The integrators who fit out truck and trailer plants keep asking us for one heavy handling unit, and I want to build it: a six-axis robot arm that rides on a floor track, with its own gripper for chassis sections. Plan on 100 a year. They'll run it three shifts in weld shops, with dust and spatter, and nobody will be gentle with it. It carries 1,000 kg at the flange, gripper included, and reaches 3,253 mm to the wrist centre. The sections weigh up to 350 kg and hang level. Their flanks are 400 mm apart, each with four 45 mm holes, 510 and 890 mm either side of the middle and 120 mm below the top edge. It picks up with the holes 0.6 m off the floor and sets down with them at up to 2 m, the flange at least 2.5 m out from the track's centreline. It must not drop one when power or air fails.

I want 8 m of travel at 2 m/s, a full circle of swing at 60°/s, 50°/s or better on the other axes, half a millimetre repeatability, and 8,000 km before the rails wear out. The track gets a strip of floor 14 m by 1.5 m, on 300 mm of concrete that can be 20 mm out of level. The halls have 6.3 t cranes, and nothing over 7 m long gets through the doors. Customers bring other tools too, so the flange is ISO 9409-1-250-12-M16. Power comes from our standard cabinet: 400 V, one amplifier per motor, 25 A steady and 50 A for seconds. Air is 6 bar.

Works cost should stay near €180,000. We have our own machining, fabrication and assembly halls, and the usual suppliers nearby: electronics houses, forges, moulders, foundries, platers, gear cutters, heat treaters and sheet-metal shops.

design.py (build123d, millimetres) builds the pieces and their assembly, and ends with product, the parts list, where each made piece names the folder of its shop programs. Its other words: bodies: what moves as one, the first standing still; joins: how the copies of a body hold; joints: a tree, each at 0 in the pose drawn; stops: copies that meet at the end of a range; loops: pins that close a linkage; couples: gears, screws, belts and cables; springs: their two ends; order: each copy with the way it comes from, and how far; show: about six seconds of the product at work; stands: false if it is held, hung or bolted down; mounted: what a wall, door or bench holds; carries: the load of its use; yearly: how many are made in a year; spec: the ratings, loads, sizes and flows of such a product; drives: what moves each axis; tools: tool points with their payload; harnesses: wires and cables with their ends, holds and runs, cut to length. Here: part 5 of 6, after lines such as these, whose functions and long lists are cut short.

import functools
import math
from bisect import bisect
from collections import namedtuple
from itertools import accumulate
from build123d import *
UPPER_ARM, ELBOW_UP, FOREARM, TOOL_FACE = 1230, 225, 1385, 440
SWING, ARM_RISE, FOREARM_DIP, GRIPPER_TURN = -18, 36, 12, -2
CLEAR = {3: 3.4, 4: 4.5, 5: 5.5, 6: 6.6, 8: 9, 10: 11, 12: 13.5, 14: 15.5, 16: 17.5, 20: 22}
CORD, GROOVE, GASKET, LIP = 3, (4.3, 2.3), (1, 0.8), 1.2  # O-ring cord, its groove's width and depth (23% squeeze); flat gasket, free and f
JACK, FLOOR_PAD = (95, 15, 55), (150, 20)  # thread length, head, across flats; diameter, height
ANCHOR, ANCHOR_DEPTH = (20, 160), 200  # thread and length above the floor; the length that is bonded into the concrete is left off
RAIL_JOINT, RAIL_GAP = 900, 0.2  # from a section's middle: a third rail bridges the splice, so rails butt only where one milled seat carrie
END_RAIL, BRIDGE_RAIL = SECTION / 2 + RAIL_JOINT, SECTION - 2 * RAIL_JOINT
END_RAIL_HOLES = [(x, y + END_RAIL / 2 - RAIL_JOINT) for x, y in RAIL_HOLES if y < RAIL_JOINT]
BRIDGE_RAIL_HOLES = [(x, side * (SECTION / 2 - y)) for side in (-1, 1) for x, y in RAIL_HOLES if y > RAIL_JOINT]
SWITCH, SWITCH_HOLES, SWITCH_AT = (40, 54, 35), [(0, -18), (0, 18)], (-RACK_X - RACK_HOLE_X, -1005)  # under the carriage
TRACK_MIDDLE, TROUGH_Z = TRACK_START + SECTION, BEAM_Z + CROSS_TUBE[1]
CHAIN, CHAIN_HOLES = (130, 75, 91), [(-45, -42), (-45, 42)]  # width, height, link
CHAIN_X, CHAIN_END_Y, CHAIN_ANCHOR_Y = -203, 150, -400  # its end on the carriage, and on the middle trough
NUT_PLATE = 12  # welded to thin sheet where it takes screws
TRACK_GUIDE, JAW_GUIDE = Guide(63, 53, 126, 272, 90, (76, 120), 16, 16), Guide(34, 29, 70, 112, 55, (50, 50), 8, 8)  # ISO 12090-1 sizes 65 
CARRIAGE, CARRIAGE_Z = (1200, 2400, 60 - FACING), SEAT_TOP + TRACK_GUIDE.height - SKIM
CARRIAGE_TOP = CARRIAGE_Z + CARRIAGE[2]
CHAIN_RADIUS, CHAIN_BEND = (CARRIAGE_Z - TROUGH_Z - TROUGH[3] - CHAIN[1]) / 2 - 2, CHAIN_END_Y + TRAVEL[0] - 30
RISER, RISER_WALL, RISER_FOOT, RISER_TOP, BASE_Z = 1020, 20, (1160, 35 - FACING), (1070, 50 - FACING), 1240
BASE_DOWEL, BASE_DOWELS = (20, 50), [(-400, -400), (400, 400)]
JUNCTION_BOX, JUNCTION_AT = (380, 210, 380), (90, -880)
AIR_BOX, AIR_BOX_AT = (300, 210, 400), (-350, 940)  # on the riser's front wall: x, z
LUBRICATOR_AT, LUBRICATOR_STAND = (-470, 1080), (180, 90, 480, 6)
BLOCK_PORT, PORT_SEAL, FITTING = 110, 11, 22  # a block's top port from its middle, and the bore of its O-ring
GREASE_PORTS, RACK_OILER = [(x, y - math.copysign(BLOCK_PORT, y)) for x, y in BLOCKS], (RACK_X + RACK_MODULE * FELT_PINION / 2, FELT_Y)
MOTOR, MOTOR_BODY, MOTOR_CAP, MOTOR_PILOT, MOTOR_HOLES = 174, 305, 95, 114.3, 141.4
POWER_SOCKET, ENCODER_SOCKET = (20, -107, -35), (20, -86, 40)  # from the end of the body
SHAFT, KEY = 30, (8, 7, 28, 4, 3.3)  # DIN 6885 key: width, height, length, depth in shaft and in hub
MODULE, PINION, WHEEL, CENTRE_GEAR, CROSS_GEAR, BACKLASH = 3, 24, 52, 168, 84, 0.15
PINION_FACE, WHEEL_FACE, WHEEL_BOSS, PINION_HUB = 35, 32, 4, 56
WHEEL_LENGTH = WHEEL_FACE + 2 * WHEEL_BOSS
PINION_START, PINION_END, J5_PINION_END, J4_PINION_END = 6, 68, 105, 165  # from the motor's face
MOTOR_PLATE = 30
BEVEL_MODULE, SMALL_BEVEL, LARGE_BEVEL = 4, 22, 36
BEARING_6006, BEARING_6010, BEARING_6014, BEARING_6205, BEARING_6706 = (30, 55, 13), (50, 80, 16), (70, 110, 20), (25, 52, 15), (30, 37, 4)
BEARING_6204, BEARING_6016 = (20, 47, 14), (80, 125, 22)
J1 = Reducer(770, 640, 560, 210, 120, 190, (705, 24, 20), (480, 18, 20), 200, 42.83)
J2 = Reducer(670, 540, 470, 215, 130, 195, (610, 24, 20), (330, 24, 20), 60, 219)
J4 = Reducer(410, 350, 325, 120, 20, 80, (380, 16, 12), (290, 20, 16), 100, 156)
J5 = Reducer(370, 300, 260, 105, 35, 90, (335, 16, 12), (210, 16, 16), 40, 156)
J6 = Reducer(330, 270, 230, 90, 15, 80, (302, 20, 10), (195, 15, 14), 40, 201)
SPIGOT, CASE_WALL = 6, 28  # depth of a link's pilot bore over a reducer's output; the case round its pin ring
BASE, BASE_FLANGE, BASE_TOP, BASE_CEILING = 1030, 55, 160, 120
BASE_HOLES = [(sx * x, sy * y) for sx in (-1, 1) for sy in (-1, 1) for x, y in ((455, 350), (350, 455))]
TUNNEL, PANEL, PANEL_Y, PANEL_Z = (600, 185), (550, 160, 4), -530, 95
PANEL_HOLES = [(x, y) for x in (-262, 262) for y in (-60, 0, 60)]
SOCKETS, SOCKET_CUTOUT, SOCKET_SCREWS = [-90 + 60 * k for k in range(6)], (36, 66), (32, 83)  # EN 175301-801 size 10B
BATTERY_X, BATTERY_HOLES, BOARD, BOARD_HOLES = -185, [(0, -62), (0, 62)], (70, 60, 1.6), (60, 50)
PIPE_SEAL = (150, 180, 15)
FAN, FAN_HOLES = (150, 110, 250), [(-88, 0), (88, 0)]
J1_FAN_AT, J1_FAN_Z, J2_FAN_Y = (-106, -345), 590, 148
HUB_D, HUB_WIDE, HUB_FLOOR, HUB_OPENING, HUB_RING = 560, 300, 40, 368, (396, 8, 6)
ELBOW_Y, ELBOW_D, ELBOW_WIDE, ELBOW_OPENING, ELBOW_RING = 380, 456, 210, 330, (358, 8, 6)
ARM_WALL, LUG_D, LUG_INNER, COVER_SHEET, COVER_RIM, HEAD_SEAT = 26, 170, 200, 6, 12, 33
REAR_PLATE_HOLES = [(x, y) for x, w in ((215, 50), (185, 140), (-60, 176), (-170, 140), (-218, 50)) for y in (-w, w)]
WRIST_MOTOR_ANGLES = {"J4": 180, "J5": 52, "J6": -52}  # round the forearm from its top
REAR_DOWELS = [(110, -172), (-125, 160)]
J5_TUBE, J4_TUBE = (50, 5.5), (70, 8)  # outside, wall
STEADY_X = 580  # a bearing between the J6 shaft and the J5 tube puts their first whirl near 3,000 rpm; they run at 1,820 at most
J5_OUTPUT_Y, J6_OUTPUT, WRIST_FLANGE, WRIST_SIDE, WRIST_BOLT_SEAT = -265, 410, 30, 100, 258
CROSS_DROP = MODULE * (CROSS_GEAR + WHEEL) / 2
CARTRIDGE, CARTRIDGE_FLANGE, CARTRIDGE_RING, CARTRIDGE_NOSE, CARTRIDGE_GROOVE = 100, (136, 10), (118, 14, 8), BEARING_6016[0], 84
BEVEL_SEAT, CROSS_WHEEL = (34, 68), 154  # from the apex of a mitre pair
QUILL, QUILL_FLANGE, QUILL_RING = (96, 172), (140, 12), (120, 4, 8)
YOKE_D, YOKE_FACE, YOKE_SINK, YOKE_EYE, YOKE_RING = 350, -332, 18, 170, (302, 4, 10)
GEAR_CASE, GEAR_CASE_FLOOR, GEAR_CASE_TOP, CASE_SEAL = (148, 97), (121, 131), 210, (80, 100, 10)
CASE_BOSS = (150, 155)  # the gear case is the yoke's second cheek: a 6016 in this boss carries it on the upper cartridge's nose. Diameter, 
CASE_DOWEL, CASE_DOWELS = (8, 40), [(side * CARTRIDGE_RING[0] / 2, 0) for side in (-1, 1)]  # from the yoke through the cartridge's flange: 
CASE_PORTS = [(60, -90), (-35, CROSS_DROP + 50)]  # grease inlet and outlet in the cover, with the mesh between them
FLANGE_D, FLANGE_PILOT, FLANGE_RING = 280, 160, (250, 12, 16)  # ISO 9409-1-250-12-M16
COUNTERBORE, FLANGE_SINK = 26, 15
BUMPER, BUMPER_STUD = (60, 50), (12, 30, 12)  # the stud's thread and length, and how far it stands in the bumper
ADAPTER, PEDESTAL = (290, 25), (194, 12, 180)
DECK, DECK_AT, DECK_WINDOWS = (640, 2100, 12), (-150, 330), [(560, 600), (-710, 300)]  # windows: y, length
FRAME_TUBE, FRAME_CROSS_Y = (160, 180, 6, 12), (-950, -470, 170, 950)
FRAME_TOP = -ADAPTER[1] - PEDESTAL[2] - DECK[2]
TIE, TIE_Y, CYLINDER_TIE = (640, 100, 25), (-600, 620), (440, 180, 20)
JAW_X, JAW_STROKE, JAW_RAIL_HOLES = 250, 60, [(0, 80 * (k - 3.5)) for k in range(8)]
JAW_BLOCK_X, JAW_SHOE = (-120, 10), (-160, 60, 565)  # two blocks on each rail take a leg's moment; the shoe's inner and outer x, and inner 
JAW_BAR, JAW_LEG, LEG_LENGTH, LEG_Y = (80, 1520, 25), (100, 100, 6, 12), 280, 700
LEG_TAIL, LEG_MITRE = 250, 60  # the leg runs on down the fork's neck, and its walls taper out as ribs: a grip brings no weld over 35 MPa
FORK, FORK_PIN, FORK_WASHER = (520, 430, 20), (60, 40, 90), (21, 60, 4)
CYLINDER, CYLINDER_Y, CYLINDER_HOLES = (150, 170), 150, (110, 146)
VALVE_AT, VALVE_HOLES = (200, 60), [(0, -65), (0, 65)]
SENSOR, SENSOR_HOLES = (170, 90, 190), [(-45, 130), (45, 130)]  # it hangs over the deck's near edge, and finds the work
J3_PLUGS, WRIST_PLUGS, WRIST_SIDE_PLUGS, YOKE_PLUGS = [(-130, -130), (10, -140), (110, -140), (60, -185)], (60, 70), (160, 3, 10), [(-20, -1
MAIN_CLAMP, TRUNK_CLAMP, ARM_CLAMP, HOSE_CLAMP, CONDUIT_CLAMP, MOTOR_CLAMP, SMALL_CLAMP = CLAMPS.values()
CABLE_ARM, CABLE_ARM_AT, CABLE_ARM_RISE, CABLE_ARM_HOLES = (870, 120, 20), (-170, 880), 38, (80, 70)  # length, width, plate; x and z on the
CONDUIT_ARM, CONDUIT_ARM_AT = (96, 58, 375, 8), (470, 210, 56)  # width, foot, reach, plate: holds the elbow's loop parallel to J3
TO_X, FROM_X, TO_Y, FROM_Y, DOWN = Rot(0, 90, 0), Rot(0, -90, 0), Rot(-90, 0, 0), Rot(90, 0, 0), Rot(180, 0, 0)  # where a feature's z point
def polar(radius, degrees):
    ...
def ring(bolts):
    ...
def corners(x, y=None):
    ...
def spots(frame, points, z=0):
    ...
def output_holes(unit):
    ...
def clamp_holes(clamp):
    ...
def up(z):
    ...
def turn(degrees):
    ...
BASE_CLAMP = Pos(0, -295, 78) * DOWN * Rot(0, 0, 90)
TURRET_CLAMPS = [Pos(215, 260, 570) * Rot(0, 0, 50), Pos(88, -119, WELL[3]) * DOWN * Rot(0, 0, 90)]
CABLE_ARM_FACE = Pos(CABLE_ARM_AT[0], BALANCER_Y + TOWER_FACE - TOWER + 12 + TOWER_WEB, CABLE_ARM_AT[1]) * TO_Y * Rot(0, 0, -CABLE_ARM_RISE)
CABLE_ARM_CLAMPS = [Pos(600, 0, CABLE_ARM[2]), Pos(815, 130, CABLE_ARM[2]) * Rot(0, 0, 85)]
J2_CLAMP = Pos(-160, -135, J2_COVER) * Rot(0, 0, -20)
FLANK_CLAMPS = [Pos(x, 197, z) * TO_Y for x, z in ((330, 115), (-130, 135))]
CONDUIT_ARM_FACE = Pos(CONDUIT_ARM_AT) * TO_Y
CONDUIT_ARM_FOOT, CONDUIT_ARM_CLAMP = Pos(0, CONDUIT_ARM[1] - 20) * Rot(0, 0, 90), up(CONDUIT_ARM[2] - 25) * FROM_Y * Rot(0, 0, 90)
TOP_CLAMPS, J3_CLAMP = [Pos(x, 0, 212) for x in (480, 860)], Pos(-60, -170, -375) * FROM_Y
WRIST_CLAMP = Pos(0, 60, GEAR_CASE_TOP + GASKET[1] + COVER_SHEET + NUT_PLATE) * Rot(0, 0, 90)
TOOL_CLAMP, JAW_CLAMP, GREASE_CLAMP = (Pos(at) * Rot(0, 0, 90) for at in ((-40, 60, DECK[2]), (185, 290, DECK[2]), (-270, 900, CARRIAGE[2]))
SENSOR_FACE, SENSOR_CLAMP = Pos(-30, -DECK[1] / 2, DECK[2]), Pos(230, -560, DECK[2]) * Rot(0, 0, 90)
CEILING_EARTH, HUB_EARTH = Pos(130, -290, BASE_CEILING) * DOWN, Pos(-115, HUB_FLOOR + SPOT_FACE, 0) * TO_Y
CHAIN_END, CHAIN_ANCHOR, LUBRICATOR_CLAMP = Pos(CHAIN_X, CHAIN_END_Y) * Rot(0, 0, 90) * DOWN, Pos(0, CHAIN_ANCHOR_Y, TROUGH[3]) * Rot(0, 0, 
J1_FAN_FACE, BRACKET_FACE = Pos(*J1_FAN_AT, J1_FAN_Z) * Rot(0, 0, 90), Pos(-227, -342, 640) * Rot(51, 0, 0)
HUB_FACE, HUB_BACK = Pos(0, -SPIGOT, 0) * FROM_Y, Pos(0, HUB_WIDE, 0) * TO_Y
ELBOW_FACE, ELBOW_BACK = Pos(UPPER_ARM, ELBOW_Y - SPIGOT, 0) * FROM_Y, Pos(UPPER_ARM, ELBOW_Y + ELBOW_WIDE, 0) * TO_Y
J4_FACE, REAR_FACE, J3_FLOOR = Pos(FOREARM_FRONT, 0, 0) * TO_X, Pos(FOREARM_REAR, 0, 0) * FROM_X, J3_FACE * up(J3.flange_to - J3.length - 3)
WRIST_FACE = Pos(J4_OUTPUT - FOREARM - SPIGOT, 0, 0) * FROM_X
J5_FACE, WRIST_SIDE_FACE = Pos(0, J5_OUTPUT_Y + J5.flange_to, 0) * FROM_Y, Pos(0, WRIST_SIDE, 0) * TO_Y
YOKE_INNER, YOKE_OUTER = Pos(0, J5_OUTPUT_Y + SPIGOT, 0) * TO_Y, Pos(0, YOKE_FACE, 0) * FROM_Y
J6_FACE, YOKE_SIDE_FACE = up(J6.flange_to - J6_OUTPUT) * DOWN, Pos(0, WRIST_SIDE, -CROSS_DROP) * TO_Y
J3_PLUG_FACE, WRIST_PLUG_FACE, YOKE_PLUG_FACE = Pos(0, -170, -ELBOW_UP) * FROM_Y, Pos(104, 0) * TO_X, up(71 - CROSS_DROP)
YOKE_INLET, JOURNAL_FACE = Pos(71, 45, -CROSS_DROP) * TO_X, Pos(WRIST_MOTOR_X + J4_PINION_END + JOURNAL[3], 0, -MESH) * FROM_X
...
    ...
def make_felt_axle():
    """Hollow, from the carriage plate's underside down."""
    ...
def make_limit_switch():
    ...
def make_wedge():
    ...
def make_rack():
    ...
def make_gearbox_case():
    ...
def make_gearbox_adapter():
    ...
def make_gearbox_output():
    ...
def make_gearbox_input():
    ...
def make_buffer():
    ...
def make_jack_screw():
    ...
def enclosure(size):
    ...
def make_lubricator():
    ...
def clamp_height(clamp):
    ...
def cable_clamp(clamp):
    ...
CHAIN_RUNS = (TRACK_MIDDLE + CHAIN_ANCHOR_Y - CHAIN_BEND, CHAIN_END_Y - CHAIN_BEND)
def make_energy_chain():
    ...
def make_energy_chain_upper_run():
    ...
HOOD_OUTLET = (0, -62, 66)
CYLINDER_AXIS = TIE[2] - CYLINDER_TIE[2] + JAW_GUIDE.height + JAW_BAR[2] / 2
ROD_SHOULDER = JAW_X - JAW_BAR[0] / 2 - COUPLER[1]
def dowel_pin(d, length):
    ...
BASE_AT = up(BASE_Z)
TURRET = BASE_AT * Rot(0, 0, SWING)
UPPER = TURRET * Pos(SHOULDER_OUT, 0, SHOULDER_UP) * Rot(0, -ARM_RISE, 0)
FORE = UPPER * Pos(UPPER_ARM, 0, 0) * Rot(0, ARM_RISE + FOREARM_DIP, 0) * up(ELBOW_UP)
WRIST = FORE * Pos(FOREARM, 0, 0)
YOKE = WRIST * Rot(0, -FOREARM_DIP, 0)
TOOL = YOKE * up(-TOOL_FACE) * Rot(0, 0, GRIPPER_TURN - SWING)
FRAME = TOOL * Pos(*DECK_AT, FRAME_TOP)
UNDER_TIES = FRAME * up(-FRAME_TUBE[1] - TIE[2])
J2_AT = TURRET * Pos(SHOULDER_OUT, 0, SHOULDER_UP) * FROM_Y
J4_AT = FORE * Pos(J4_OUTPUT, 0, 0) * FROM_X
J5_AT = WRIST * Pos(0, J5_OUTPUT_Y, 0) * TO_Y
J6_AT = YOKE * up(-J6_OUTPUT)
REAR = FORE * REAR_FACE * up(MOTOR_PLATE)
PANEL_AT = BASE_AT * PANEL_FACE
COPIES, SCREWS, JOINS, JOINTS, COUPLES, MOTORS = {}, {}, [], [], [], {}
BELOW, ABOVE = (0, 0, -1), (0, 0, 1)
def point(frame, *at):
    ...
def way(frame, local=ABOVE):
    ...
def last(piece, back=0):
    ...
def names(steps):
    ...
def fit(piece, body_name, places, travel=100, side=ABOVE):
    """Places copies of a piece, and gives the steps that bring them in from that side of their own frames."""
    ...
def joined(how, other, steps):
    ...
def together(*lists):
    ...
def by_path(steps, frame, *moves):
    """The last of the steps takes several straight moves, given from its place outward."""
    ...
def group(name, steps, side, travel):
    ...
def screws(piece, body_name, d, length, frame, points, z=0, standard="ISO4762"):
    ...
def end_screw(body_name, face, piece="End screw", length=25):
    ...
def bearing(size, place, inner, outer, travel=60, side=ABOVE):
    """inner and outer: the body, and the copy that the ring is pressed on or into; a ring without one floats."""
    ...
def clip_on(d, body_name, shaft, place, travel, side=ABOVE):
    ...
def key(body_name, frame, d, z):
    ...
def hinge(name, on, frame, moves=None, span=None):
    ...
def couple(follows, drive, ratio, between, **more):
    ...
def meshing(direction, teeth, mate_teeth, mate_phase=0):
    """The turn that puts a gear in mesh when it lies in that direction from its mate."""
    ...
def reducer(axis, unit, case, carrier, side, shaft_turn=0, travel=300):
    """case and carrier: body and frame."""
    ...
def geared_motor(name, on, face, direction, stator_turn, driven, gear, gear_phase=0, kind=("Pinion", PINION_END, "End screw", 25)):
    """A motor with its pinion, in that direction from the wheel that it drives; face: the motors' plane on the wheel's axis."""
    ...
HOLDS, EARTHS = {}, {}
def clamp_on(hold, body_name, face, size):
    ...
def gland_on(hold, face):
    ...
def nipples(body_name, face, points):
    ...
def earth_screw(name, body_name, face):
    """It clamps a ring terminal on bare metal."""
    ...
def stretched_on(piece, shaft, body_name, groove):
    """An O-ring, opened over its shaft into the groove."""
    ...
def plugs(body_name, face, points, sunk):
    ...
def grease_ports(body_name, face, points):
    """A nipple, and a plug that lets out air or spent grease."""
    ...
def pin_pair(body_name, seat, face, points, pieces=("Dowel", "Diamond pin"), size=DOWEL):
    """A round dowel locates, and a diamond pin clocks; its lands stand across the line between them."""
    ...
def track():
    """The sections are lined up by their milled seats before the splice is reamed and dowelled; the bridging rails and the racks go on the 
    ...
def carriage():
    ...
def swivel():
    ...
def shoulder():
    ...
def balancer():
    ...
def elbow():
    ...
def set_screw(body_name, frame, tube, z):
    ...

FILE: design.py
def forearm_shafts():
    """The J4 tube takes its bearing and wheel on a press, and goes in from the rear; the J4 reducer with the two inner shafts from the front. Their bearings and wheels follow, each up to the one before."""
    hinge("J4", "forearm", WRIST * TO_X, "wrist", (-360, 360))
    hinge("J4 input", "forearm", REAR)
    couple("J4 input", "J4", -J4.ratio, ["J4 reducer input-1", "J4 reducer carrier-1"], unit=True)
    apex, output, steady = WRIST * FROM_X, J4_AT * DOWN, FORE * Pos(STEADY_X, 0, 0) * FROM_X
    shafts, front_keys, rear_keys = {}, {}, {}
    for (axis, size), piece, body_name in zip(SHAFTS.items(), ("J4 tube", "J5 tube", "J6 shaft"), ("J4 input", "J5 tube", "J6 shaft")):
        at, length = FORE * Pos(size.span[0], 0, 0) * FROM_X, size.span[1] - size.span[0]
        shafts[axis], front_keys[axis], rear_keys[axis] = fit(piece, body_name, at), key(body_name, at, size.d, size.keys[1] - length), key(body_name, at, size.d, -size.keys[0])
        if size.clip:
            shafts[axis] += clip_on(size.d, body_name, f"{piece}-1", FORE * Pos(size.clip, 0, 0) * FROM_X, 70, BELOW)
    j5, j6 = ("J5 tube", "J5 tube-1"), ("J6 shaft", "J6 shaft-1")
    shafts["J5"] += bearing(6010, apex * up(TUBE_BEVEL_BACK), j5, ("wrist", "Quill-1"), 70, BELOW)
    shafts["J6"] += bearing(6006, apex * up(BEVEL_SEAT[1]), j6, ("J5 tube", "J5 tube bevel-1"), 60, BELOW) + bearing(6706, steady, j6, ("J5 tube", None), 820)
    shafts["J6"] += [{"put": names(joined("press", "Bearing 6706 outer-1", fit("Steady ring", "J5 tube", steady))), "in_place": "opened"}]
    steps = reducer("J4", J4, ("forearm", J4_AT), ("wrist", J4_AT), BELOW)
    steps += fit("Quill", "wrist", output) + screws("Flange screw", "wrist", 8, 25, output, ring(QUILL_RING), QUILL_FLANGE[1])
    steps += group("J5 tube", shafts["J5"], way(output), 1600)
    steps += front_keys["J5"] + fit("J5 tube bevel", "J5 tube", apex, 60, BELOW) + set_screw("J5 tube", apex, J5_TUBE[0], TUBE_BEVEL_SCREW)
    steps += group("J6 shaft", shafts["J6"], way(output), 1700) + front_keys["J6"] + fit("Small bevel", "J6 shaft", apex, 50, BELOW) + end_screw("J6 shaft", apex * up(BEVEL_SEAT[0]) * DOWN)
    steps = group("shafts", steps, way(output), 1400) + screws("Wrist case screw", "forearm", 12, 80, J4_AT * up(J4.flange_from) * DOWN, ring(J4.case_ring))

    j4_wheel, j5_wheel = REAR * up(WHEEL_FACE + 1 - J4_PINION_END), REAR * up(WHEEL_FACE + 1 - J5_PINION_END)
    tube = shafts["J4"] + bearing(6014, FORE * BULKHEAD_FACE * up(-BEARING_6014[2]), ("J4 input", "J4 tube-1"), ("forearm", "Forearm-1"), 100)  # the bulkhead is warmed to take the outer ring
    tube += rear_keys["J4"] + joined("press", "J4 tube-1", fit("J4 wheel", "J4 input", j4_wheel))
    steps = group("J4 tube", tube, way(REAR), 1200) + front_keys["J4"] + steps
    steps += bearing(6010, j4_wheel * up(2 - BEARING_6010[2]), j5, ("J4 input", "J4 wheel-1"), 150)
    steps += rear_keys["J5"] + joined("press", "J5 tube-1", fit("J5 wheel", "J5 tube", j5_wheel, 150)) + bearing(6006, j5_wheel * up(2 - BEARING_6006[2]), j6, ("J5 tube", "J5 wheel-1"), 90)
    steps += rear_keys["J6"] + fit("Wheel", "J6 shaft", REAR * up(wheel_seat(0)), 70) + bearing(6006, REAR * up(-MOTOR_PLATE), j6, ("forearm", None))
    plate = fit("Wrist motor plate", "forearm", FORE * REAR_FACE) + fit("Rear O-ring", "forearm", FORE * REAR_FACE * up(GROOVE[1] / 2), 20, BELOW)
    steps += pin_pair("forearm", "Forearm-1", FORE * REAR_FACE, REAR_DOWELS) + group("wrist motor plate", plate, way(REAR), 100)
    steps += screws("Plate screw", "forearm", 10, 45, REAR, REAR_PLATE_HOLES) + grease_ports("forearm", REAR, [(-65, -125), (-65, 125)])
    gears = {"J4": ("J4 input", "J4 wheel-1", -90, ("J4 pinion", J4_PINION_END, "J4 pinion screw", 140)), "J5": ("J5 tube", "J5 wheel-1", 90, ("J5 pinion", J5_PINION_END, "J5 pinion screw", 60)),
             "J6": ("J6 shaft", last("Wheel"), 90, ("Pinion", PINION_END, "End screw", 25))}
    for axis, (driven, gear, stator_turn, kind) in gears.items():
        steps += geared_motor(f"{axis} motor", "forearm", REAR, WRIST_MOTOR_ANGLES[axis], stator_turn, driven, gear, kind=kind)
    return steps


def cross_shaft(name, on, apex, phase):
    """A mitre gear on its shaft in a cartridge."""
    turning = apex * turn(phase)
    steps = fit("Cartridge", on, apex) + stretched_on("Cartridge O-ring", "Cartridge", on, apex * up(CARTRIDGE_GROOVE))
    rings = (name, f"Cross shaft-{len(COPIES['Cartridge'])}"), (on, last("Cartridge"))
    steps += bearing(6006, apex * up(CROSS_WHEEL - BEARING_6006[2]), *rings, 90, BELOW) + fit("Cross shaft", name, turning, 130, BELOW) + bearing(6006, apex * up(BEVEL_SEAT[1]), *rings, 60, BELOW)
    steps += [step for z in CROSS_KEYS for step in key(name, turning, SHAFT, z)]
    steps += fit("Small bevel", name, turning, 50, BELOW) + end_screw(name, apex * up(BEVEL_SEAT[0]) * DOWN)
    return group(name, steps, way(apex), 110)


def wrist():
    hinge("J5", "wrist", WRIST * TO_Y, "yoke", (FOREARM_DIP - 90 - 120, FOREARM_DIP - 90 + 120))
    hinge("J6", "yoke", TOOL, "tool", (-360 + SWING - GRIPPER_TURN, 360 + SWING - GRIPPER_TURN))
    first, second, case = WRIST * TO_Y, YOKE * up(-CROSS_DROP) * TO_Y, YOKE * TO_Y
    for name, on, frame in (("J5 input", "wrist", J5_AT), ("J5 tube", "wrist", REAR), ("J6 input", "yoke", J6_AT), ("J6 lower shaft", "yoke", second), ("J6 upper shaft", "yoke", first), ("J6 shaft", "wrist", REAR)):
        hinge(name, on, frame)
    steps = fit("Wrist body", "wrist", WRIST, 320, (1, 0, 0))
    behind = WRIST * WRIST_FACE * up(-SPIGOT - WRIST_FLANGE) * DOWN
    for x, y in output_holes(J4):
        steps += by_path(screws("Wrist bolt", "wrist", 16, 55, behind, [(x, y)], 0, "ISO4017"), behind, (0, 0, 58), (2 * x, 2 * y, 0))
    steps += plugs("wrist", WRIST * WRIST_PLUG_FACE, corners(*WRIST_PLUGS), 7) + plugs("wrist", WRIST * WRIST_SIDE_FACE, ring(WRIST_SIDE_PLUGS), 4)
    steps += nipples("wrist", WRIST * WRIST_PLUG_FACE, [(0, 0)])
    upper_phase = 0
    lower_phase = meshing(90, WHEEL, CROSS_GEAR, upper_phase + FOREARM_DIP)
    steps += cross_shaft("J6 upper shaft", "wrist", first, upper_phase) + screws("Cartridge screw", "wrist", 8, 20, first, ring(CARTRIDGE_RING), WRIST_SIDE + CARTRIDGE_FLANGE[1])

    bevel = WRIST * TO_Y * turn(180 / LARGE_BEVEL) * DOWN
    unit = reducer("J5", J5, ("wrist", J5_AT), ("yoke", YOKE * Pos(0, J5_OUTPUT_Y, 0) * TO_Y), BELOW, 180 / LARGE_BEVEL)
    unit += fit("J5 bevel", "J5 input", bevel, 60, BELOW) + end_screw("J5 input", bevel * up(BEVEL_SEAT[1] - 10) * DOWN)
    steps += group("J5 reducer", unit, way(J5_AT, BELOW), 160) + screws("J5 case screw", "wrist", 12, 75, J5_AT * up(J5.flange_from) * DOWN, ring(J5.case_ring))
    steps += group("yoke", fit("Yoke", "yoke", YOKE) + plugs("yoke", YOKE * YOKE_PLUG_FACE, YOKE_PLUGS, 5), way(YOKE * YOKE_OUTER), 30)
    steps += screws("Yoke screw", "yoke", 16, 75, YOKE * YOKE_OUTER, output_holes(J5), -YOKE_SINK)
    steps += fit("Yoke cap", "yoke", YOKE * YOKE_OUTER, 30) + screws("Yoke cap screw", "yoke", 10, 25, YOKE * YOKE_OUTER, ring(YOKE_RING), COVER_SHEET)
    steps += nipples("yoke", YOKE * YOKE_INLET, [(0, 0)]) + pin_pair("yoke", "Yoke-1", YOKE * YOKE_SIDE_FACE, CASE_DOWELS, ("Gear case dowel", "Gear case diamond pin"), CASE_DOWEL)
    steps += cross_shaft("J6 lower shaft", "yoke", second, lower_phase)
    steps += fit("Gear case", "yoke", case) + screws("Gear case screw", "yoke", 8, 45, second, ring(CARTRIDGE_RING), GEAR_CASE_FLOOR[1])  # on flange sealant
    steps += joined("press", "Gear case-1", fit("Gear case seal", "yoke", case * up(GEAR_CASE_FLOOR[0])))
    steps += bearing(6016, case * up(CASE_BOSS[1] - BEARING_6016[2]), ("wrist", "Cartridge-1"), ("yoke", "Gear case-1"), 90)  # pressed by both rings, until the outer meets its shoulder
    for piece, name, at in (("Cross gear", "J6 upper shaft", first * turn(upper_phase)), ("Wheel", "J6 lower shaft", second * turn(lower_phase))):
        steps += fit(piece, name, at * up(CROSS_WHEEL), 70) + end_screw(name, at * up(CROSS_WHEEL + WHEEL_LENGTH))
    lid = case * up(GEAR_CASE_TOP + GASKET[1])
    cover = fit("Gear cover", "yoke", lid) + joined("weld", "Gear cover-1", fit("Clamp plate", "yoke", case * WRIST_CLAMP * up(-NUT_PLATE), 30))
    steps += fit("Gear gasket", "yoke", case * up(GEAR_CASE_TOP), 30) + group("gear cover", cover, way(lid), 30) + screws("Cover screw", "yoke", 6, 16, lid, GEAR_COVER_HOLES, COVER_SHEET)
    steps += grease_ports("yoke", lid * up(COVER_SHEET), CASE_PORTS)

    input_phase = 90 + 180 / SMALL_BEVEL + (lower_phase - 90)
    bevel = YOKE * up(-CROSS_DROP) * turn(input_phase) * DOWN
    unit = reducer("J6", J6, ("yoke", J6_AT), ("tool", TOOL * up(TOOL_FACE - J6_OUTPUT)), BELOW, input_phase)
    unit += fit("Small bevel", "J6 input", bevel, 50, BELOW) + end_screw("J6 input", bevel * up(BEVEL_SEAT[0]) * DOWN)
    steps += group("J6 reducer", unit, way(J6_AT, BELOW), 130) + screws("J6 case screw", "yoke", 10, 80, J6_AT * up(J6.flange_from) * DOWN, ring(J6.case_ring))
    couple("J5 input", "J5", J5.ratio, ["J5 reducer input-1", "J5 reducer carrier-1"], unit=True)
    couple("J5 tube", "J5 input", 1, ["J5 tube bevel-1", "J5 bevel-1"])
    couple("J6 input", "J6", J6.ratio, ["J6 reducer input-1", "J6 reducer carrier-1"], unit=True)
    couple("J6 lower shaft", "J6 input", 1, ["Small bevel-3", "Small bevel-4"])
    couple("J6 upper shaft", "J6 lower shaft", -WHEEL / CROSS_GEAR, ["Cross gear-1", last("Wheel")])
    couple("J6 shaft", "J6 upper shaft", -1, ["Small bevel-1", "Small bevel-2"])
    steps += fit("Tool flange", "tool", TOOL, 30, BELOW) + screws("Tool flange screw", "tool", 14, 35, TOOL * up(FLANGE_SINK) * DOWN, output_holes(J6))
    return steps + joined("press", "Tool flange-1", fit("Dowel", "tool", TOOL * Pos(FLANGE_RING[0] / 2, 0, -20), 30, BELOW))


def gripper():
    weld = lambda other, steps: joined("weld", other, steps)
    level, lying = FRAME * up(-FRAME_TUBE[1] / 2), (0, -1, 0)
    steps = fit("Deck", "tool", FRAME) + weld("Deck-1", fit("Frame beam", "tool", [level * Pos(x, 0) * FROM_Y for x in (-FRAME_X, FRAME_X)], 50, lying))
    steps += weld("Deck-1", weld("Frame beam-2", weld("Frame beam-1", fit("Frame cross", "tool", [level * Pos(0, y) * turn(90) * FROM_Y for y in FRAME_CROSS_Y], 200, lying))))
    for beam, x in (("Frame beam-1", -FRAME_X), ("Frame beam-2", FRAME_X)):
        steps += weld(beam, fit("Beam cap", "tool", [level * Pos(x, 0) * turn(a) * Pos(0, -DECK[1] / 2 - 65) * FROM_Y for a in (0, 180)], 30))
    middle, step_up = UNDER_TIES * Pos(0, sum(TIE_Y) / 2), TIE[2] - CYLINDER_TIE[2]
    steps += weld("Frame beam-2", weld("Frame beam-1", fit("Rail tie", "tool", [UNDER_TIES * Pos(0, y) * turn(90) for y in TIE_Y], 30, BELOW)
                                       + fit("Cylinder tie", "tool", [middle * Pos(0, y, step_up) * turn(90) for y in (CYLINDER_Y, -CYLINDER_Y)], 30, BELOW)))
    steps += weld("Adapter-1", weld("Deck-1", fit("Pedestal", "tool", TOOL * up(-ADAPTER[1] - PEDESTAL[2] / 2))))
    steps += weld("Pedestal-1", weld("Deck-1", fit("Pedestal gusset", "tool", [TOOL * turn(90 * k) * Pos(PEDESTAL[0] / 2, 6, FRAME_TOP + DECK[2]) * FROM_Y for k in range(4)], 200, (0, 1, 0))))
    steps += fit("Adapter", "tool", TOOL)
    for y in TIE_Y:
        rail = UNDER_TIES * Pos(0, y) * turn(90) * DOWN
        steps += fit("Jaw rail", "tool", rail) + screws("Jaw rail screw", "tool", 8, 30, rail, JAW_RAIL_HOLES, JAW_GUIDE.rail_h - rail_sink(JAW_GUIDE))
    for jaw, side in (("far jaw", middle), ("near jaw", middle * turn(180))):
        JOINTS.append({"name": jaw, "type": "slide", "on": "tool", "moves": jaw, "at": point(side, 0, CYLINDER_Y, step_up - CYLINDER_AXIS), "axis": way(side, (-1, 0, 0)), "range": [0, JAW_STROKE]})
        bar, cylinder = side * Pos(JAW_X, 0, -JAW_GUIDE.height - JAW_BAR[2]), side * Pos(0, CYLINDER_Y, step_up)
        for x in JAW_BLOCK_X:
            steps += fit("Jaw block", jaw, [side * Pos(JAW_X + x, y) * turn(90) * DOWN for y in (-JAW_BLOCK_Y, JAW_BLOCK_Y)], 150 - x, (0, 1, 0))
        welded, pins = fit("Jaw bar", jaw, bar), []
        for y in (-LEG_Y, LEG_Y):
            fork = bar * Pos(JAW_LEG[0] / 2, y, -LEG_LENGTH) * turn(90) * FROM_Y
            welded += weld(last("Jaw bar"), fit("Jaw leg", jaw, bar * Pos(0, y, -(LEG_LENGTH + LEG_TAIL) / 2), 30, BELOW))
            welded += weld(last("Jaw leg"), fit("Jaw fork", jaw, fork, 30))
            pins += fit("Fork pin", jaw, [at * DOWN for at in spots(fork, FORK_EYES)], 30) + fit("Fork washer", jaw, spots(fork, FORK_EYES, FORK[2]), 10)
            pins += screws("Fork bolt", jaw, 20, 50, fork, FORK_EYES, FORK[2] + FORK_WASHER[2], "ISO4017")
        steps += group(jaw, welded + pins, way(side, BELOW), 50) + screws("Jaw screw", jaw, 8, 35, bar * DOWN, JAW_BLOCK_HOLES)
        steps += fit("Rod coupler", jaw, cylinder * Pos(ROD_SHOULDER, 0, -CYLINDER_AXIS) * TO_X, 25, BELOW)
        steps += together(fit("Cylinder body", "tool", cylinder, 30, (-1, 0, 0)), fit("Cylinder rod", jaw, cylinder * up(-CYLINDER_AXIS) * TO_X))
        steps += screws("Cylinder screw", "tool", 10, 160, cylinder * DOWN, corners(*CYLINDER_HOLES), 2 * CYLINDER_AXIS)
    valve = FRAME * Pos(*VALVE_AT, DECK[2])
    steps += fit("Valve", "tool", valve) + screws("Valve screw", "tool", 6, 20, valve, VALVE_HOLES, 10) + clamp_on("tool", "tool", FRAME * TOOL_CLAMP, CONDUIT_CLAMP)
    steps += clamp_on("jaws", "tool", FRAME * JAW_CLAMP, HOSE_CLAMP) + clamp_on("sensor", "tool", FRAME * SENSOR_CLAMP, SMALL_CLAMP)
    steps += fit("Sensor", "tool", FRAME * SENSOR_FACE, 30) + screws("Cover screw", "tool", 6, 16, FRAME * SENSOR_FACE, SENSOR_HOLES, 6)
    steps = group("gripper", steps, way(TOOL, BELOW), 60)
    for x, y in ring(FLANGE_RING):
        steps += by_path(screws("Gripper bolt", "tool", 16, 55, TOOL * DOWN, [(x, y)], ADAPTER[1], "ISO4017"), TOOL * DOWN, (0, 0, 60), (4 * x, 4 * y, 0))
    return steps


def connector_panel():
    front = PANEL_AT * up(PANEL[2])
    board = PANEL_AT * Pos(BATTERY_X, 15) * DOWN
    steps = fit("Connector panel", "carriage", PANEL_AT) + fit("Panel socket", "carriage", spots(front, [(x, 0) for x in SOCKETS]), 30)
    steps += screws("Socket screw", "carriage", 4, 8, front, SOCKET_HOLES, 4)
    steps += fit("Spacer", "carriage", spots(board, corners(*BOARD_HOLES)), 20) + fit("Backup board", "carriage", board * up(10), 20)
    steps += screws("Board screw", "carriage", 3, 6, board, corners(*BOARD_HOLES), 10 + BOARD[2])
    steps += fit("Battery box", "carriage", front * Pos(BATTERY_X, 0), 30) + screws("Socket screw", "carriage", 4, 8, front * Pos(BATTERY_X, 0), BATTERY_HOLES, 4)
    return group("panel", steps, way(PANEL_AT), 60) + screws("Panel screw", "carriage", 6, 12, front, PANEL_HOLES)


def cable_holders():
    """The arm's harness is drawn in while base, hub and elbow are open; clamps, covers and glands then close on it."""
    clamps = [("base", "carriage", BASE_AT * BASE_CLAMP, TRUNK_CLAMP), ("deck", "turret", TURRET * TURRET_CLAMPS[0], ARM_CLAMP), ("shoulder", "turret", J2_AT * up(J2.length) * J2_CLAMP, MOTOR_CLAMP),
              ("flank", "forearm", FORE * FLANK_CLAMPS[0], ARM_CLAMP), ("rear", "forearm", FORE * FLANK_CLAMPS[1], ARM_CLAMP), ("under J3", "forearm", FORE * J3_CLAMP, MOTOR_CLAMP),
              ("top", "forearm", FORE * TOP_CLAMPS[0], CONDUIT_CLAMP), ("front", "forearm", FORE * TOP_CLAMPS[1], CONDUIT_CLAMP),
              ("wrist", "yoke", YOKE * TO_Y * WRIST_CLAMP, CONDUIT_CLAMP)]
    arm, outrigger = TURRET * CABLE_ARM_FACE, FORE * CONDUIT_ARM_FACE
    clamps += [(hold, "turret", arm * face, ARM_CLAMP) for hold, face in zip(("cable arm", "cable arm tip"), CABLE_ARM_CLAMPS)] + [("conduit arm", "forearm", outrigger * CONDUIT_ARM_CLAMP, ARM_CLAMP)]
    steps = earth_screw("ceiling earth", "carriage", BASE_AT * CEILING_EARTH) + earth_screw("hub earth", "upper arm", UPPER * HUB_EARTH)
    steps += fit("Cable arm", "turret", arm) + screws("Cap screw", "turret", 12, 45, arm, corners(*CABLE_ARM_HOLES), CABLE_ARM[2])
    steps += fit("Conduit arm", "forearm", outrigger) + screws("Conduit arm screw", "forearm", ARM_CLAMP.screw, 20, outrigger * CONDUIT_ARM_FOOT, clamp_holes(ARM_CLAMP), CONDUIT_ARM[3])
    steps += [step for clamp in clamps for step in clamp_on(*clamp)]
    for name, face, bolts in (("Hub", UPPER * HUB_BACK, HUB_RING), ("Elbow", UPPER * ELBOW_BACK, ELBOW_RING)):
        steps += fit(f"{name} cover", "upper arm", face, 30) + screws("Cover screw", "upper arm", 6, 16, face, ring(bolts), COVER_SHEET) + gland_on(name.lower(), face)
    return steps


def energy_chain(piece, hold, body_name, face):
    return fit(piece, body_name, face, 350) + screws("Cover screw", body_name, 6, 16, face, CHAIN_HOLES, 4) + clamp_on(hold, body_name, face, MAIN_CLAMP)


ORDER = track() + energy_chain("Energy chain", "chain anchor", "bed", Pos(CHAIN_X, TRACK_MIDDLE, TROUGH_Z) * CHAIN_ANCHOR) + carriage()
ORDER += group("arm", swivel() + shoulder() + balancer() + elbow() + forearm_shafts() + wrist() + cable_holders() + connector_panel(), list(ABOVE), 200)
for hole in BASE_HOLES:
    ORDER += by_path(screws("Base bolt", "carriage", 20, 90, BASE_AT, [hole], BASE_FLANGE, "ISO4017"), BASE_AT, (0, 0, 170), (*hole, 0))
ORDER += gripper() + fit("Hood", "carriage", spots(PANEL_AT, [(x, 0) for x in SOCKETS], PANEL[2]), 40)


def placed(piece, shape=None):
    """Every copy of a piece in its place; a screw is drawn from its size."""
    if shape is None:
        standard, d, length = SCREWS[piece]
        shape = (cap_screw if standard == "ISO4762" else hex_bolt)(d, length)
    return [place * shape for _, place in COPIES[piece]]


# ---- Wiring. The controller's cabinet is outside the product, and feeds through the energy chain:
#   400 V from one amplifier for each of the ten motors, which trips on overload and earth fault: U, V, W, PE, with the rated 23 or 17 A without end and twice that for seconds;
#     6 or 4 mm2, in screened cables as far as the base, and in the arm as loose PTFE wires, which bear the twist of J1 in closed insulating sleeves; outside the castings they lie in closed conduit
#   24 V, 1.5 A from a brake output for each motor: B+ and B- beside them; the two-channel stop circuit cuts both, and springs close the brakes. The track's limit switch lies in that circuit
#   24 V, 0.8 A to the backup board in the base, whose two converters give each encoder 5 V, 0.3 A (4.8 V at the farthest); a serial pair lies in the same screened cable.
#     6 V from four cells keeps the counts. The signal sockets bridge both to their five encoders; the track motor's are led back to the junction box
#   24 V, fused at 4 A, for two fans, the lubricator and the gripper's valve terminal, which reads the jaws' switches and the sensor; air at 6 bar from the air box
#   earth on 16 mm2 to a screw of its own on the bed, the carriage and the base, and on 6 mm2 from the base to the upper arm; turret and forearm are earthed through their motors' PE wires
MOTOR_AMPS, MOTOR_MM2, MOTOR_CABLE = {"Motor": 23, "Short motor": 17}, {"Motor": 6, "Short motor": 4}, ("4x6 + 2x0.75 screened chain cable", 15)
POWER_CORES = [("U", "black", None), ("V", "brown", None), ("PE", "green-yellow", 0), ("B+", "red", 1.5), ("B-", "blue", 1.5), ("W", "grey", None)]  # None: the motor's current
ENCODER_CORES = [("5V", "red 0.75 mm2", 0.3), ("0V", "black 0.75 mm2", 0.3), ("D+", "white", 0.02), ("D-", "green", 0.02), ("BAT", "yellow", 0.001)]
JUNCTION, AIR, VALVE = Pos(*JUNCTION_AT, CARRIAGE_TOP), Pos(AIR_BOX_AT[0], -RISER / 2, AIR_BOX_AT[1]), FRAME * Pos(*VALVE_AT, DECK[2])
FRONT, BACK, LEFT, RIGHT = (0, -1, 0), (0, 1, 0), (-1, 0, 0), (1, 0, 0)


def end(on, by, frame, at, out, **more):
    return {"on": on, "by": by, "at": point(frame, *at), "out": way(frame, out), **{word: way(frame, v) if isinstance(v, tuple) else v for word, v in more.items()}}


def earth_ring(name, out):
    screw, face = EARTHS[name]
    return {"on": screw, "by": "ring M8", "at": point(face), "out": list(out), "row": way(face)}


def holds(*which):
    return {name: {"by": HOLDS[name][0], "at": point(HOLDS[name][1]), "along": way(HOLDS[name][1])} for name in which}


def motor_ends(name, leave=BELOW):
    kind, number, _, rear = MOTORS[name]
    plug = {"exit": leave, "keyed": f"coding ring and label {name}", "fitted_in_place": True}
    return {f"{name} power": end(f"{kind} case-{number}", "M40 6" if kind == "Motor" else "M23 6", rear, POWER_SOCKET, FRONT, **plug), f"{name} encoder": end(f"{kind} cap-{number}", "M17 5", rear, ENCODER_SOCKET, FRONT, **plug)}


def cored(kind, d, name, cores, source, first_pin, to):
    return {"kind": kind, "d": d, "from": source, "to": to, "cores": [[f"{name} {net}", str(first_pin + k), str(k + 1), colour, amps] for k, (net, colour, amps) in enumerate(cores)]}


def motor_wires(name, source, first_pin, to):
    kind = MOTORS[name].kind
    return [[f"{name} {net}", f"{source}.{first_pin + k}", f"{to}.{k + 1}", f"{0.75 if amps else MOTOR_MM2[kind]} mm2 PTFE flex 600 V {colour}", MOTOR_AMPS[kind] if amps is None else amps]
            for k, (net, colour, amps) in enumerate(POWER_CORES)]


def encoder_cable(name, source, first_pin, to):
    return cored("5x0.25 screened robot cable", 6.3, name, ENCODER_CORES, source, first_pin, to)


def supply(name, source, first_pin, amps):
    return cored("2x0.5 robot cable", 5, name, [("24V", "brown", amps), ("0V", "blue", amps)], source, first_pin, name)


def hose(source, to, d=8):
    return {"kind": "PU hose", "d": d, "from": source, "to": to}


def lead(name, first, second, way_between, cable, **more):
    """A harness of one cable or hose from end a to end b."""
    return {"name": name, "ends": {"a": first, "b": second}, "runs": [["a", *way_between, "b"]], "cables": [cable], **more}


PANEL_CABLES = {f"power {k}": ("12x6 + 6x0.75", 24, MOTOR_AMPS["Motor"]) for k in (1, 2, 3)} | {"signal 1": ("25x0.25", 14, 0.02), "signal 2": ("25x0.25", 14, 0.3), "services": ("12x0.5", 12, 0.8)}
MOTOR_LEADS = {"J1 motor A": ("arch", 465, 425), "J1 motor B": ("deck", 810, 890), "J2 motor A": ("shoulder", 430, 490), "J2 motor B": ("shoulder", 295, 370), "J3 motor A": ("under J3", 385, 465),
               "J3 motor B": ("under J3", 400, 440), "J4 motor": ("below", 125, 205), "J5 motor": ("rear", 345, 410), "J6 motor": ("rear", 475, 520)}  # the hold that they leave, and the lengths for power and encoder

def arm_harness():
    ends = {name: end(f"Panel socket-{k + 1}", "lead", PANEL_AT, (x, 0, PANEL[2] - 15), BELOW, row=BACK, pitch=2) for k, (name, x) in enumerate(zip(PANEL_CABLES, SOCKETS))}
    for name in MOTOR_LEADS:
        ends |= motor_ends(name, ABOVE if name == "J1 motor A" else BELOW)
    ends["J1 fan"] = end("Fan-1", "M8 3", TURRET * J1_FAN_FACE, (0, 48, FAN[2]), ABOVE)
    ends["J2 fan"] = end("Fan-2", "M8 3", J2_AT * Pos(0, J2_FAN_Y, J2_MOTOR_Z), (-FAN[0] / 2, 0, 40), LEFT)
    ends["valve"] = end("Valve-1", "M12 4", VALVE, (0, -25, 60), ABOVE, fitted_in_place=True)
    ends["valve air"] = end("Valve-1", "fitting", VALVE, (0, 15, 60), ABOVE)
    ends |= {"ceiling earth": earth_ring("ceiling earth", FRONT), "hub earth": earth_ring("hub earth", way(UPPER, RIGHT))}
    turret, fore = functools.partial(point, TURRET), functools.partial(point, FORE)
    wrist_loop = [fore(1080, 130, 200), fore(1090, 250, -280), fore(1220, 340, -260), fore(1250, 330, 150)]  # slack for a full turn of J4 either way
    tool_loop = [point(FRAME, *at) for at in ((120, -60, 200), (-20, -20, 90), (-240, -200, 40), (-200, -520, 30), (-60, -330, 30))]  # and of J6
    runs = [{"via": [name, length, "base"], "cover": "ties"} for name, length in zip(PANEL_CABLES, (310, 290, 290, 310, 340, 380))]
    runs += [{"via": ["base", 1310, point(BASE_AT, -20, -90, 45), point(BASE_AT, -20, 0, 180), turret(-20, -15, 500), turret(0, 70, 850), "arch"], "cover": "sleeve"},
             {"via": ["arch", 560, turret(200, -340, 930), "shoulder"], "cover": "conduit 23"}, ["arch", 420, "J1 fan"], ["shoulder", 480, point(J2_AT, -260, -40, 370), "J2 fan"],
             {"via": ["base", 1170, point(BASE_AT, 22, -90, 45), point(BASE_AT, 22, 0, 180), turret(22, 10, 540), turret(50, 70, 750), "deck"], "cover": "sleeve"},
             {"via": ["deck", 870, turret(280, 470, 720), turret(190, 545, 1030), "cable arm", 292, "cable arm tip", 950, turret(730, 640, 1130), turret(700, 730, 1020), turret(630, 540, 1020), "hub"], "cover": "yellow conduit 32"},
             {"via": ["hub", 1510, point(UPPER, 200, 140, 0), point(UPPER, 620, 365, 0), point(UPPER, 1080, 450, 0), "elbow"], "cover": "braid"},
             {"via": ["elbow", 1020, fore(60, 830, -185), fore(235, 920, -70), fore(420, 800, 55), "conduit arm", 435, fore(470, 310, 105), "flank", 470, "rear"], "cover": "conduit 32"},
             {"via": ["rear", 660, fore(-340, 220, 0), fore(-340, 130, -280), "below", 450, fore(-250, -180, -375), "under J3"], "cover": "conduit 23"},
             {"via": ["flank", 650, fore(170, 170, 190), fore(300, 20, 250), "top"], "cover": "spiral"},
             {"via": ["top", 383, "front", 1900, *wrist_loop, "wrist", 2050, *tool_loop, "tool"], "cover": "conduit 15"},
             ["tool", 620, point(VALVE, -110, 130, 130), "valve"], ["tool", 580, point(VALVE, -110, 130, 110), "valve air"]]
    runs += [["ceiling earth", 260, point(BASE_AT, 70, -380, 95), "base"], ["hub", 330, point(UPPER, -25, 130, 0), "hub earth"]]
    for name, (hold, *lengths) in MOTOR_LEADS.items():
        back = [turret(280, 335, 610), turret(370, 290, 600), turret(350, 170, 580), turret(190, 60, 560), turret(130, -40, 590)] if hold == "deck" else []
        runs += [{"via": [hold, lengths[0], *back, f"{name} power"], "cover": "conduit 12"}, [hold, lengths[1], *back, f"{name} encoder"]]
    wires = [wire for k, name in enumerate(MOTOR_LEADS) for wire in motor_wires(name, f"power {k // 3 + 1}", k % 3 * 6 + 1, f"{name} power")]
    wires.append(["upper arm PE", "ceiling earth.1", "hub earth.1", "6 mm2 PTFE flex 600 V green-yellow", 0])
    cables = [encoder_cable(name, f"signal {k // 5 + 1}", k % 5 * 5 + 1, f"{name} encoder") for k, name in enumerate(MOTOR_LEADS)]
    cables += [supply("J1 fan", "services", 1, 0.7), supply("J2 fan", "services", 3, 0.7), hose("services", "valve air"),
               cored("4x0.5 robot cable", 5.5, "valve", [("24V", "brown", 0.3), ("ready", "white", 0.01), ("0V", "blue", 0.3), ("IO-Link", "black", 0.01)], "services", 5, "valve")]
    breakout = {"below": {"at": fore(-330, 30, -320), "along": way(FORE, FRONT)}}
    held = holds("base", "arch", "shoulder", "deck", "cable arm", "cable arm tip", "hub", "elbow", "conduit arm", "flank", "rear", "under J3", "top", "front", "wrist", "tool")
    return {"name": "Arm", "after": "Cable arm-1", "ends": ends, "runs": runs, "wires": wires, "cables": cables, "holds": held | breakout}


def box_gland(at, out):
    return end("Junction box-1", "mould", JUNCTION, at, out)


def track_harness():
    ends = {"box": box_gland((-130, JUNCTION_BOX[1] / 2, 130), BACK), "air": end("Air box-1", "fitting", AIR, (-AIR_BOX[0] / 2, -80, 30), LEFT),
            "cabinet": {"by": "open", "at": [-780, TRACK_MIDDLE + 290, 32], "out": list(RIGHT)}}
    level = CARRIAGE_Z - clamp_height(MAIN_CLAMP) / 2 - CHAIN_RADIUS
    bend = [[CHAIN_X, round(CHAIN_BEND + y), round(level + z)] for y, z in (polar(CHAIN_RADIUS, angle) for angle in (270, 180, 90))]
    runs = [{"via": ["cabinet", 1100, [CHAIN_X - 110, TRACK_MIDDLE + 210, 40], [CHAIN_X, TRACK_MIDDLE - 80, 135], "chain anchor"], "cover": "ties"},
            {"via": ["chain anchor", round(sum(CHAIN_RUNS) + math.pi * CHAIN_RADIUS - MAIN_CLAMP.width), *bend, "chain end"], "chain": True},
            {"via": ["chain end", 1180, [CHAIN_X, 380, 580], [CHAIN_X + 40, 150, 720], "riser"], "cover": "ties"}, {"via": ["riser", 410, "box"], "cover": "ties"},
            {"via": ["riser", 1050, [-90, -540, 660], [-240, -590, 680], [-450, -590, 690], [-600, -590, 850], "air"], "cover": "conduit 23"}]
    kinds = ((*MOTOR_CABLE, MOTOR_AMPS["Motor"], 7), ("4x4 + 2x0.75 screened chain cable", 13.2, MOTOR_AMPS["Short motor"], 3),
             ("1x16 green-yellow chain cable", 8, 0, 1), ("25x0.25 screened chain cable", 11, 0.02, 1), ("18x0.75 chain cable", 13, 2, 1))
    cables = [{"kind": kind, "d": d, "from": "cabinet", "to": "box", "amps": amps} for kind, d, amps, count in kinds for _ in range(count)] + [hose("cabinet", "air", 10)]
    return {"name": "Track", "after": last("Box screw"), "ends": ends, "holds": holds("chain end", "chain anchor") | {"riser": {"at": [-40, -380, 670], "along": list(FRONT)}}, "runs": runs, "cables": cables}


def carriage_leads():
    half_x, half_y, out = JUNCTION_BOX[0] / 2, JUNCTION_BOX[1] / 2, []
    for k, (x, length, (name, (size, d, amps))) in enumerate(zip(SOCKETS, (925, 905, 825, 925, 895, 995), PANEL_CABLES.items())):
        plug = end(f"Panel socket-{k + 1}", "heavy-duty 25", PANEL_AT * Pos(x, 0, PANEL[2]), HOOD_OUTLET, FRONT, drawn=f"Hood-{k + 1}", keyed="coding pins")
        y, z = 50 - 100 * (k % 2), 90 + 95 * (k // 2)
        bends = [[x - 60, -660, 1060], point(JUNCTION, -half_x - 150, y + 30, z + 130)]
        out.append(lead(f"Panel {name}", plug, box_gland((-half_x, y, z), LEFT), [length, *bends], {"kind": f"{size} screened cable grey", "d": d, "from": "a", "to": "b", "amps": amps}))
    out[-1]["ends"]["air"] = end("Air box-1", "fitting", AIR, (AIR_BOX[0] / 2, -40, 100), RIGHT)
    out[-1]["runs"].append(["a", 575, [120, -550, 1080], "air"])
    out[-1]["cables"].append(hose("a", "air"))
    cores = [(net, colour + " 0.75 mm2" * bool(amps), MOTOR_AMPS["Motor"] if amps is None else amps) for net, colour, amps in POWER_CORES]
    cables = cored("6x6 screened robot cable", MOTOR_CABLE[1], "track motor", cores, "a", 1, "b"), encoder_cable("track motor", "a", 1, "b")
    for k, (name, plug) in enumerate(motor_ends("track motor").items()):
        out.append(lead(name.capitalize(), box_gland((150 - 50 * k, half_y, 200), BACK), plug, [(605, 730)[k], point(JUNCTION, 260, half_y + 140, 260)], cables[k]))
    switch = end("Limit switch-1", "lead", Pos(*SWITCH_AT, CARRIAGE_Z), (0, -SWITCH[1] / 2, -15), FRONT)
    through_window = [[SWITCH_AT[0], -1095, CARRIAGE_TOP - 25], [-380, -1080, CARRIAGE_TOP + 25], [-220, -960, CARRIAGE_TOP + 40]]
    out.append(lead("Limit switch", switch, box_gland((-half_x, -20, 40), LEFT), [540, *through_window], {"kind": "4x0.34 cable", "d": 5, "from": "a", "to": "b", "amps": 0.1}))
    pump = end("Lubricator-1", "M12 4", Pos(*LUBRICATOR_AT, CARRIAGE_TOP + PUMP_Z), (30, -110, -70), BELOW, fitted_in_place=True)
    out.append(lead("Lubricator", box_gland((-30, half_y, 110), BACK), pump, [1715, [50, -500, 640], [0, 500, 640], "lubricator lead", 430], supply("lubricator", "a", 1, 1.3) | {"to": "b"}, holds=holds("lubricator lead"), after=last("Box screw")))
    out[-1]["runs"] = [{"via": out[-1]["runs"][0], "cover": "conduit 10"}]
    return out


def backup_leads():
    wire_of = {"BAT": ("AWG24 red", 0.05), "VB": ("AWG24 yellow", 0.05), "GND": ("AWG22 black", 1.5), "+5V1": ("AWG22 red", 1.5), "+5V2": ("AWG22 red", 1.5), "+24V": ("AWG22 brown", 0.8)}

    def twisted(name, ref, other, length, *nets):
        wires = [[net, f"a.{pin}", f"b.{pin}", *wire_of[net]] for pin, net in enumerate(nets, 1) if net]
        return {"name": name, "after": last("Socket screw"), "ends": {"a": {"board": "Backup board-1", "ref": ref, "keyed": "label"}, "b": other}, "runs": [{"via": ["a", length, "b"], "cover": "twisted"}], "wires": wires}

    sockets = [end(f"Panel socket-{k + 1}", "spring", PANEL_AT, (SOCKETS[k], 29, PANEL[2] - 15), BELOW, row=RIGHT, pitch=5) for k in (3, 4, 5)]
    cells = end("Battery box-1", "lead", PANEL_AT, (BATTERY_X, -40, PANEL[2] - 8), BELOW, row=RIGHT, pitch=3)
    return [twisted("Battery", "J1", cells, 70, "BAT", "GND"), twisted("Encoder supply 1", "J2", sockets[0], 330, "VB", "GND", "+5V1"),
            twisted("Encoder supply 2", "J3", sockets[1], 405, "VB", "GND", None, "+5V2"), twisted("Board supply", "J4", sockets[2], 530, "+24V", "GND")]


def earth_leads():
    def bond(name, source, out, *way_between):
        ends = {"a": source, "b": earth_ring(name, out)}
        return {"name": name, "ends": ends, "runs": [["a", *way_between, "b"]], "wires": [["PE", "a.1", "b.1", "16 mm2 green-yellow flex"]]}

    return [bond("Bed earth", {"by": "open", "at": [-780, TRACK_MIDDLE + 220, 10], "out": list(RIGHT)}, BACK, 510, [-560, TRACK_MIDDLE + 200, 120]),
            bond("Carriage earth", box_gland((-JUNCTION_BOX[0] / 2, -70, 30), LEFT), RIGHT, 280),
            bond("Base earth", box_gland((165, JUNCTION_BOX[1] / 2, 310), BACK), FRONT, 750, [270, -640, 1100], [265, -600, 1380])]


def grease_lines():
    pump = Pos(*LUBRICATOR_AT, CARRIAGE_TOP + PUMP_Z)
    places = {f"block {k}": at for k, at in enumerate(GREASE_PORTS, 1)} | {"rack": RACK_OILER}
    ports = {name: end(f"Grease fitting-{k}", "fitting", up(CARRIAGE_TOP), (*at, FITTING), ABOVE, after=last("Grease fitting")) for k, (name, at) in enumerate(places.items(), 1)}
    outlets = {f"outlet {k + 1}": end("Lubricator-1", "fitting", pump, (85, -132 + 13 * k, -50), RIGHT) for k in range(len(ports))}
    breakouts = {name: {"at": at, "along": list(FRONT)} for name, at in (("rear", [-120, 730, 640]), ("middle", [60, 250, 690]), ("front", [85, -400, 700]))}
    runs = [[name, 385 + 5 * k, "grease"] for k, name in enumerate(outlets)] + [{"via": ["grease", 260, "rear", 545, [-60, 500, 690], "middle", 675, "front"], "cover": "ties"}]
    for (name, at), hold, length in zip(places.items(), ("front", "middle", "middle", "rear") * 2 + ("front",), (725, 665, 535, 360, 560, 595, 420, 595, 740)):
        runs.append([hold, length, *[[80, -560, 715]] * (hold == "front"), [*at, CARRIAGE_TOP + 85], name])
    cables = [{"kind": "PA hose 6x3", "d": 6, "from": outlet, "to": port} for outlet, port in zip(outlets, ports)]
    return {"name": "Grease lines", "after": "Lubricator-1", "ends": outlets | ports, "holds": holds("grease") | breakouts, "runs": runs, "cables": cables}


def jaw_harness():
    """Two hoses and the end switches' lead for each cylinder."""
    ends, cables = {}, []
    runs = [{"via": ["jaws", 705, point(FRAME, 110, 440, 30), point(FRAME, 0, 450, -170), "under"], "cover": "ties"}]
    for k, (number, (name, x)) in enumerate((number, port) for number in (1, 2) for port in (("close", 35), ("switches", 0), ("open", -35))):
        cylinder, by = COPIES["Cylinder body"][number - 1][1], "fitting" if x else "M8 4"
        source, port = f"valve {k + 1}", f"jaw {number} {name}"
        ends[source] = end("Valve-1", by, VALVE, (17 * k - 42.5, 52.5, 30), BACK, keyed="label")
        ends[port] = end(f"Cylinder body-{number}", "fitting" if x else "lead", cylinder, (x, 0, -2 * CYLINDER_AXIS), BELOW)
        runs += [[source, (190, 155, 180, 182, 155, 190)[k], "jaws"], ["under", (225, 220, 225, 560, 540, 560)[k], port]]
        cables.append(hose(source, port) if x else {"kind": "4x0.25 cable", "d": 4.5, "from": source, "to": port, "amps": 0.02})
    under = {"under": {"at": point(FRAME, 0, 340, -410), "along": way(FRAME, FRONT)}}
    return {"name": "Jaws", "ends": ends, "holds": holds("jaws") | under, "runs": runs, "cables": cables}


def sensor_lead():
    source, plug = end("Valve-1", "M12 4", VALVE, (30, -52.5, 35), FRONT, keyed="label"), end("Sensor-1", "M12 4", FRAME * SENSOR_FACE, (55, -12 - SENSOR[1] / 2, -100), ABOVE)
    out = lead("Sensor", source, plug, [580, "sensor", 720, point(FRAME, 110, -980, 70), point(FRAME, 40, -1090, 50)], {"kind": "4x0.34 cable", "d": 5, "from": "a", "to": "b", "amps": 0.1}, holds=holds("sensor"))
    return out | {"runs": [{"via": out["runs"][0], "cover": "grey conduit 10"}]}


if __name__ == "__main__":
    assembly = Compound(children=[
        *placed("Beam", make_beam()),  # Beam
        *placed("Sleeper", make_sleeper()),  # Sleeper
        *placed("Cross tube", make_cross_tube()),  # Cross tube
        *placed("Tread bearer", make_tread_bearer()),  # Tread bearer
        *placed("Foot gusset", make_foot_gusset()),  # Foot gusset
        *placed("First rail seat", make_first_rail_seat()),  # First rail seat
        *placed("Middle rail seat", make_middle_rail_seat()),  # Middle rail seat
        *placed("Last rail seat", make_last_rail_seat()),  # Last rail seat
        *placed("End plate", make_end_plate()),  # End plate
        *placed("Jack screw", make_jack_screw()),  # Jack screw
        *placed("Track rail", guide_rail(TRACK_GUIDE, END_RAIL - RAIL_GAP, END_RAIL_HOLES)),  # Track rail
        *placed("Bridging rail", guide_rail(TRACK_GUIDE, BRIDGE_RAIL - RAIL_GAP, BRIDGE_RAIL_HOLES)),  # Bridging rail
        *placed("Rail screw"),  # Rail screw
        *placed("Rack", make_rack()),  # Rack
        *placed("Rack screw"),  # Rack screw
        *placed("Buffer", make_buffer()),  # Buffer
        *placed("Buffer screw"),  # Buffer screw
        *placed("Limit cam", make_limit_cam()),  # Limit cam
        *placed("Cam screw"),  # Cam screw
        *placed("Track block", make_track_block()),  # Track block
        *placed("Block O-ring", o_ring(PORT_SEAL + GROOVE[0])),  # Block O-ring
        *placed("Splice plate", make_splice_plate()),  # Splice plate
        *placed("Splice screw"),  # Splice screw
        *placed("Earth screw"),  # Earth screw
        *placed("Floor pad", plain_ring(CLEAR[ANCHOR[0]], *FLOOR_PAD)),  # Floor pad
        *placed("Wedge", make_wedge()),  # Wedge
        *placed("Anchor stud", plain_stud(*ANCHOR)),  # Anchor stud
        *placed("Anchor nut", nut(20, 30, 18)),  # Anchor nut
        *placed("Trough", make_trough()),  # Trough
        *placed("Trough screw"),  # Trough screw
        *placed("Tread cover", make_tread_cover()),  # Tread cover
        *placed("Anchor plate", make_anchor_plate()),  # Anchor plate
        *placed("Tray bearer", make_tray_bearer()),  # Tray bearer
        *placed("Glide tray", make_glide_tray()),  # Glide tray
        *placed("Tray screw", sunk_screw(*TRAY_SCREW)),  # Tray screw
        *placed("Energy chain", make_energy_chain()),  # Energy chain
        *placed("Cover screw"),  # Cover screw
        *placed("Main clamp", cable_clamp(MAIN_CLAMP)),  # Main clamp
        *placed("Main clamp screw"),  # Main clamp screw
        *placed("Carriage plate", make_carriage_plate()),  # Carriage plate
        *placed("Energy chain upper run", make_energy_chain_upper_run()),  # Energy chain upper run
        *placed("Limit switch", make_limit_switch()),  # Limit switch
        *placed("Switch screw"),  # Switch screw
        *placed("Felt axle", make_felt_axle()),  # Felt axle
        *placed("Felt pinion", make_felt_pinion()),  # Felt pinion
        *placed("Block screw"),  # Block screw
        *placed("Small clamp", cable_clamp(SMALL_CLAMP)),  # Small clamp
        *placed("Small clamp screw"),  # Small clamp screw
        *placed("Hose clamp", cable_clamp(HOSE_CLAMP)),  # Hose clamp
        *placed("Hose clamp screw"),  # Hose clamp screw
        *placed("Grease fitting", make_grease_fitting()),  # Grease fitting
        *placed("Riser foot", make_riser_foot()),  # Riser foot
        *placed("Riser front", make_riser_front()),  # Riser front
        *placed("Riser wall", make_riser_wall()),  # Riser wall
        *placed("Riser top", make_riser_top()),  # Riser top
        *placed("Riser bolt"),  # Riser bolt
        *placed("Base dowel", dowel_pin(*BASE_DOWEL)),  # Base dowel
        *placed("Lubricator stand", make_lubricator_stand()),  # Lubricator stand
        *placed("Box screw"),  # Box screw
        *placed("Lubricator", make_lubricator()),  # Lubricator
        *placed("Drive plate", make_drive_plate()),  # Drive plate
        *placed("Drive plate screw"),  # Drive plate screw
        *placed("Gearbox case", make_gearbox_case()),  # Gearbox case
        *placed("Gearbox adapter", make_gearbox_adapter()),  # Gearbox adapter
        *placed("Gearbox output", make_gearbox_output()),  # Gearbox output
        *placed("Gearbox input", make_gearbox_input()),  # Gearbox input
        *placed("Motor screw"),  # Motor screw
        *placed("Motor case", motor_case(MOTOR_BODY)),  # Motor case
        *placed("Motor stator", plain_ring(100, 160, MOTOR_BODY - 125)),  # Motor stator
        *placed("Motor bearing", plain_ring(40, 80, 17.5)),  # Motor bearing
        *placed("Motor brake", plain_ring(42, 160, 44)),  # Motor brake
        *placed("Motor encoder", plain_ring(12.2, 90, 45)),  # Motor encoder
        *placed("Motor cap", make_motor_cap()),  # Motor cap
        *placed("Motor O-ring", o_ring(120 + GROOVE[0])),  # Motor O-ring
        *placed("Motor rotor", motor_rotor(MOTOR_BODY)),  # Motor rotor
        *placed("Junction box", enclosure(JUNCTION_BOX)),  # Junction box
        *placed("Air box", enclosure((AIR_BOX[2], *AIR_BOX[:2]))),  # Air box
        *placed("Turret", make_turret()),  # Turret
        *placed("Pipe seal", shaft_seal(*PIPE_SEAL)),  # Pipe seal
        *placed("Motor clamp", cable_clamp(MOTOR_CLAMP)),  # Motor clamp
        *placed("Motor clamp screw"),  # Motor clamp screw
        *placed("Stop pin", make_stop_pin()),  # Stop pin
        *placed("Short stop pin", make_short_stop_pin()),  # Short stop pin
        *placed("Bumper", make_bumper()),  # Bumper
        *placed("Bumper stud", plain_stud(*BUMPER_STUD[:2])),  # Bumper stud
        *placed("Transport screw"),  # Transport screw
        *placed("Blanking screw"),  # Blanking screw
        *placed("J1 reducer case", reducer_case(J1)),  # J1 reducer case
        *placed("J1 reducer carrier", reducer_carrier(J1)),  # J1 reducer carrier
        *placed("J1 reducer seal", reducer_seal(J1)),  # J1 reducer seal
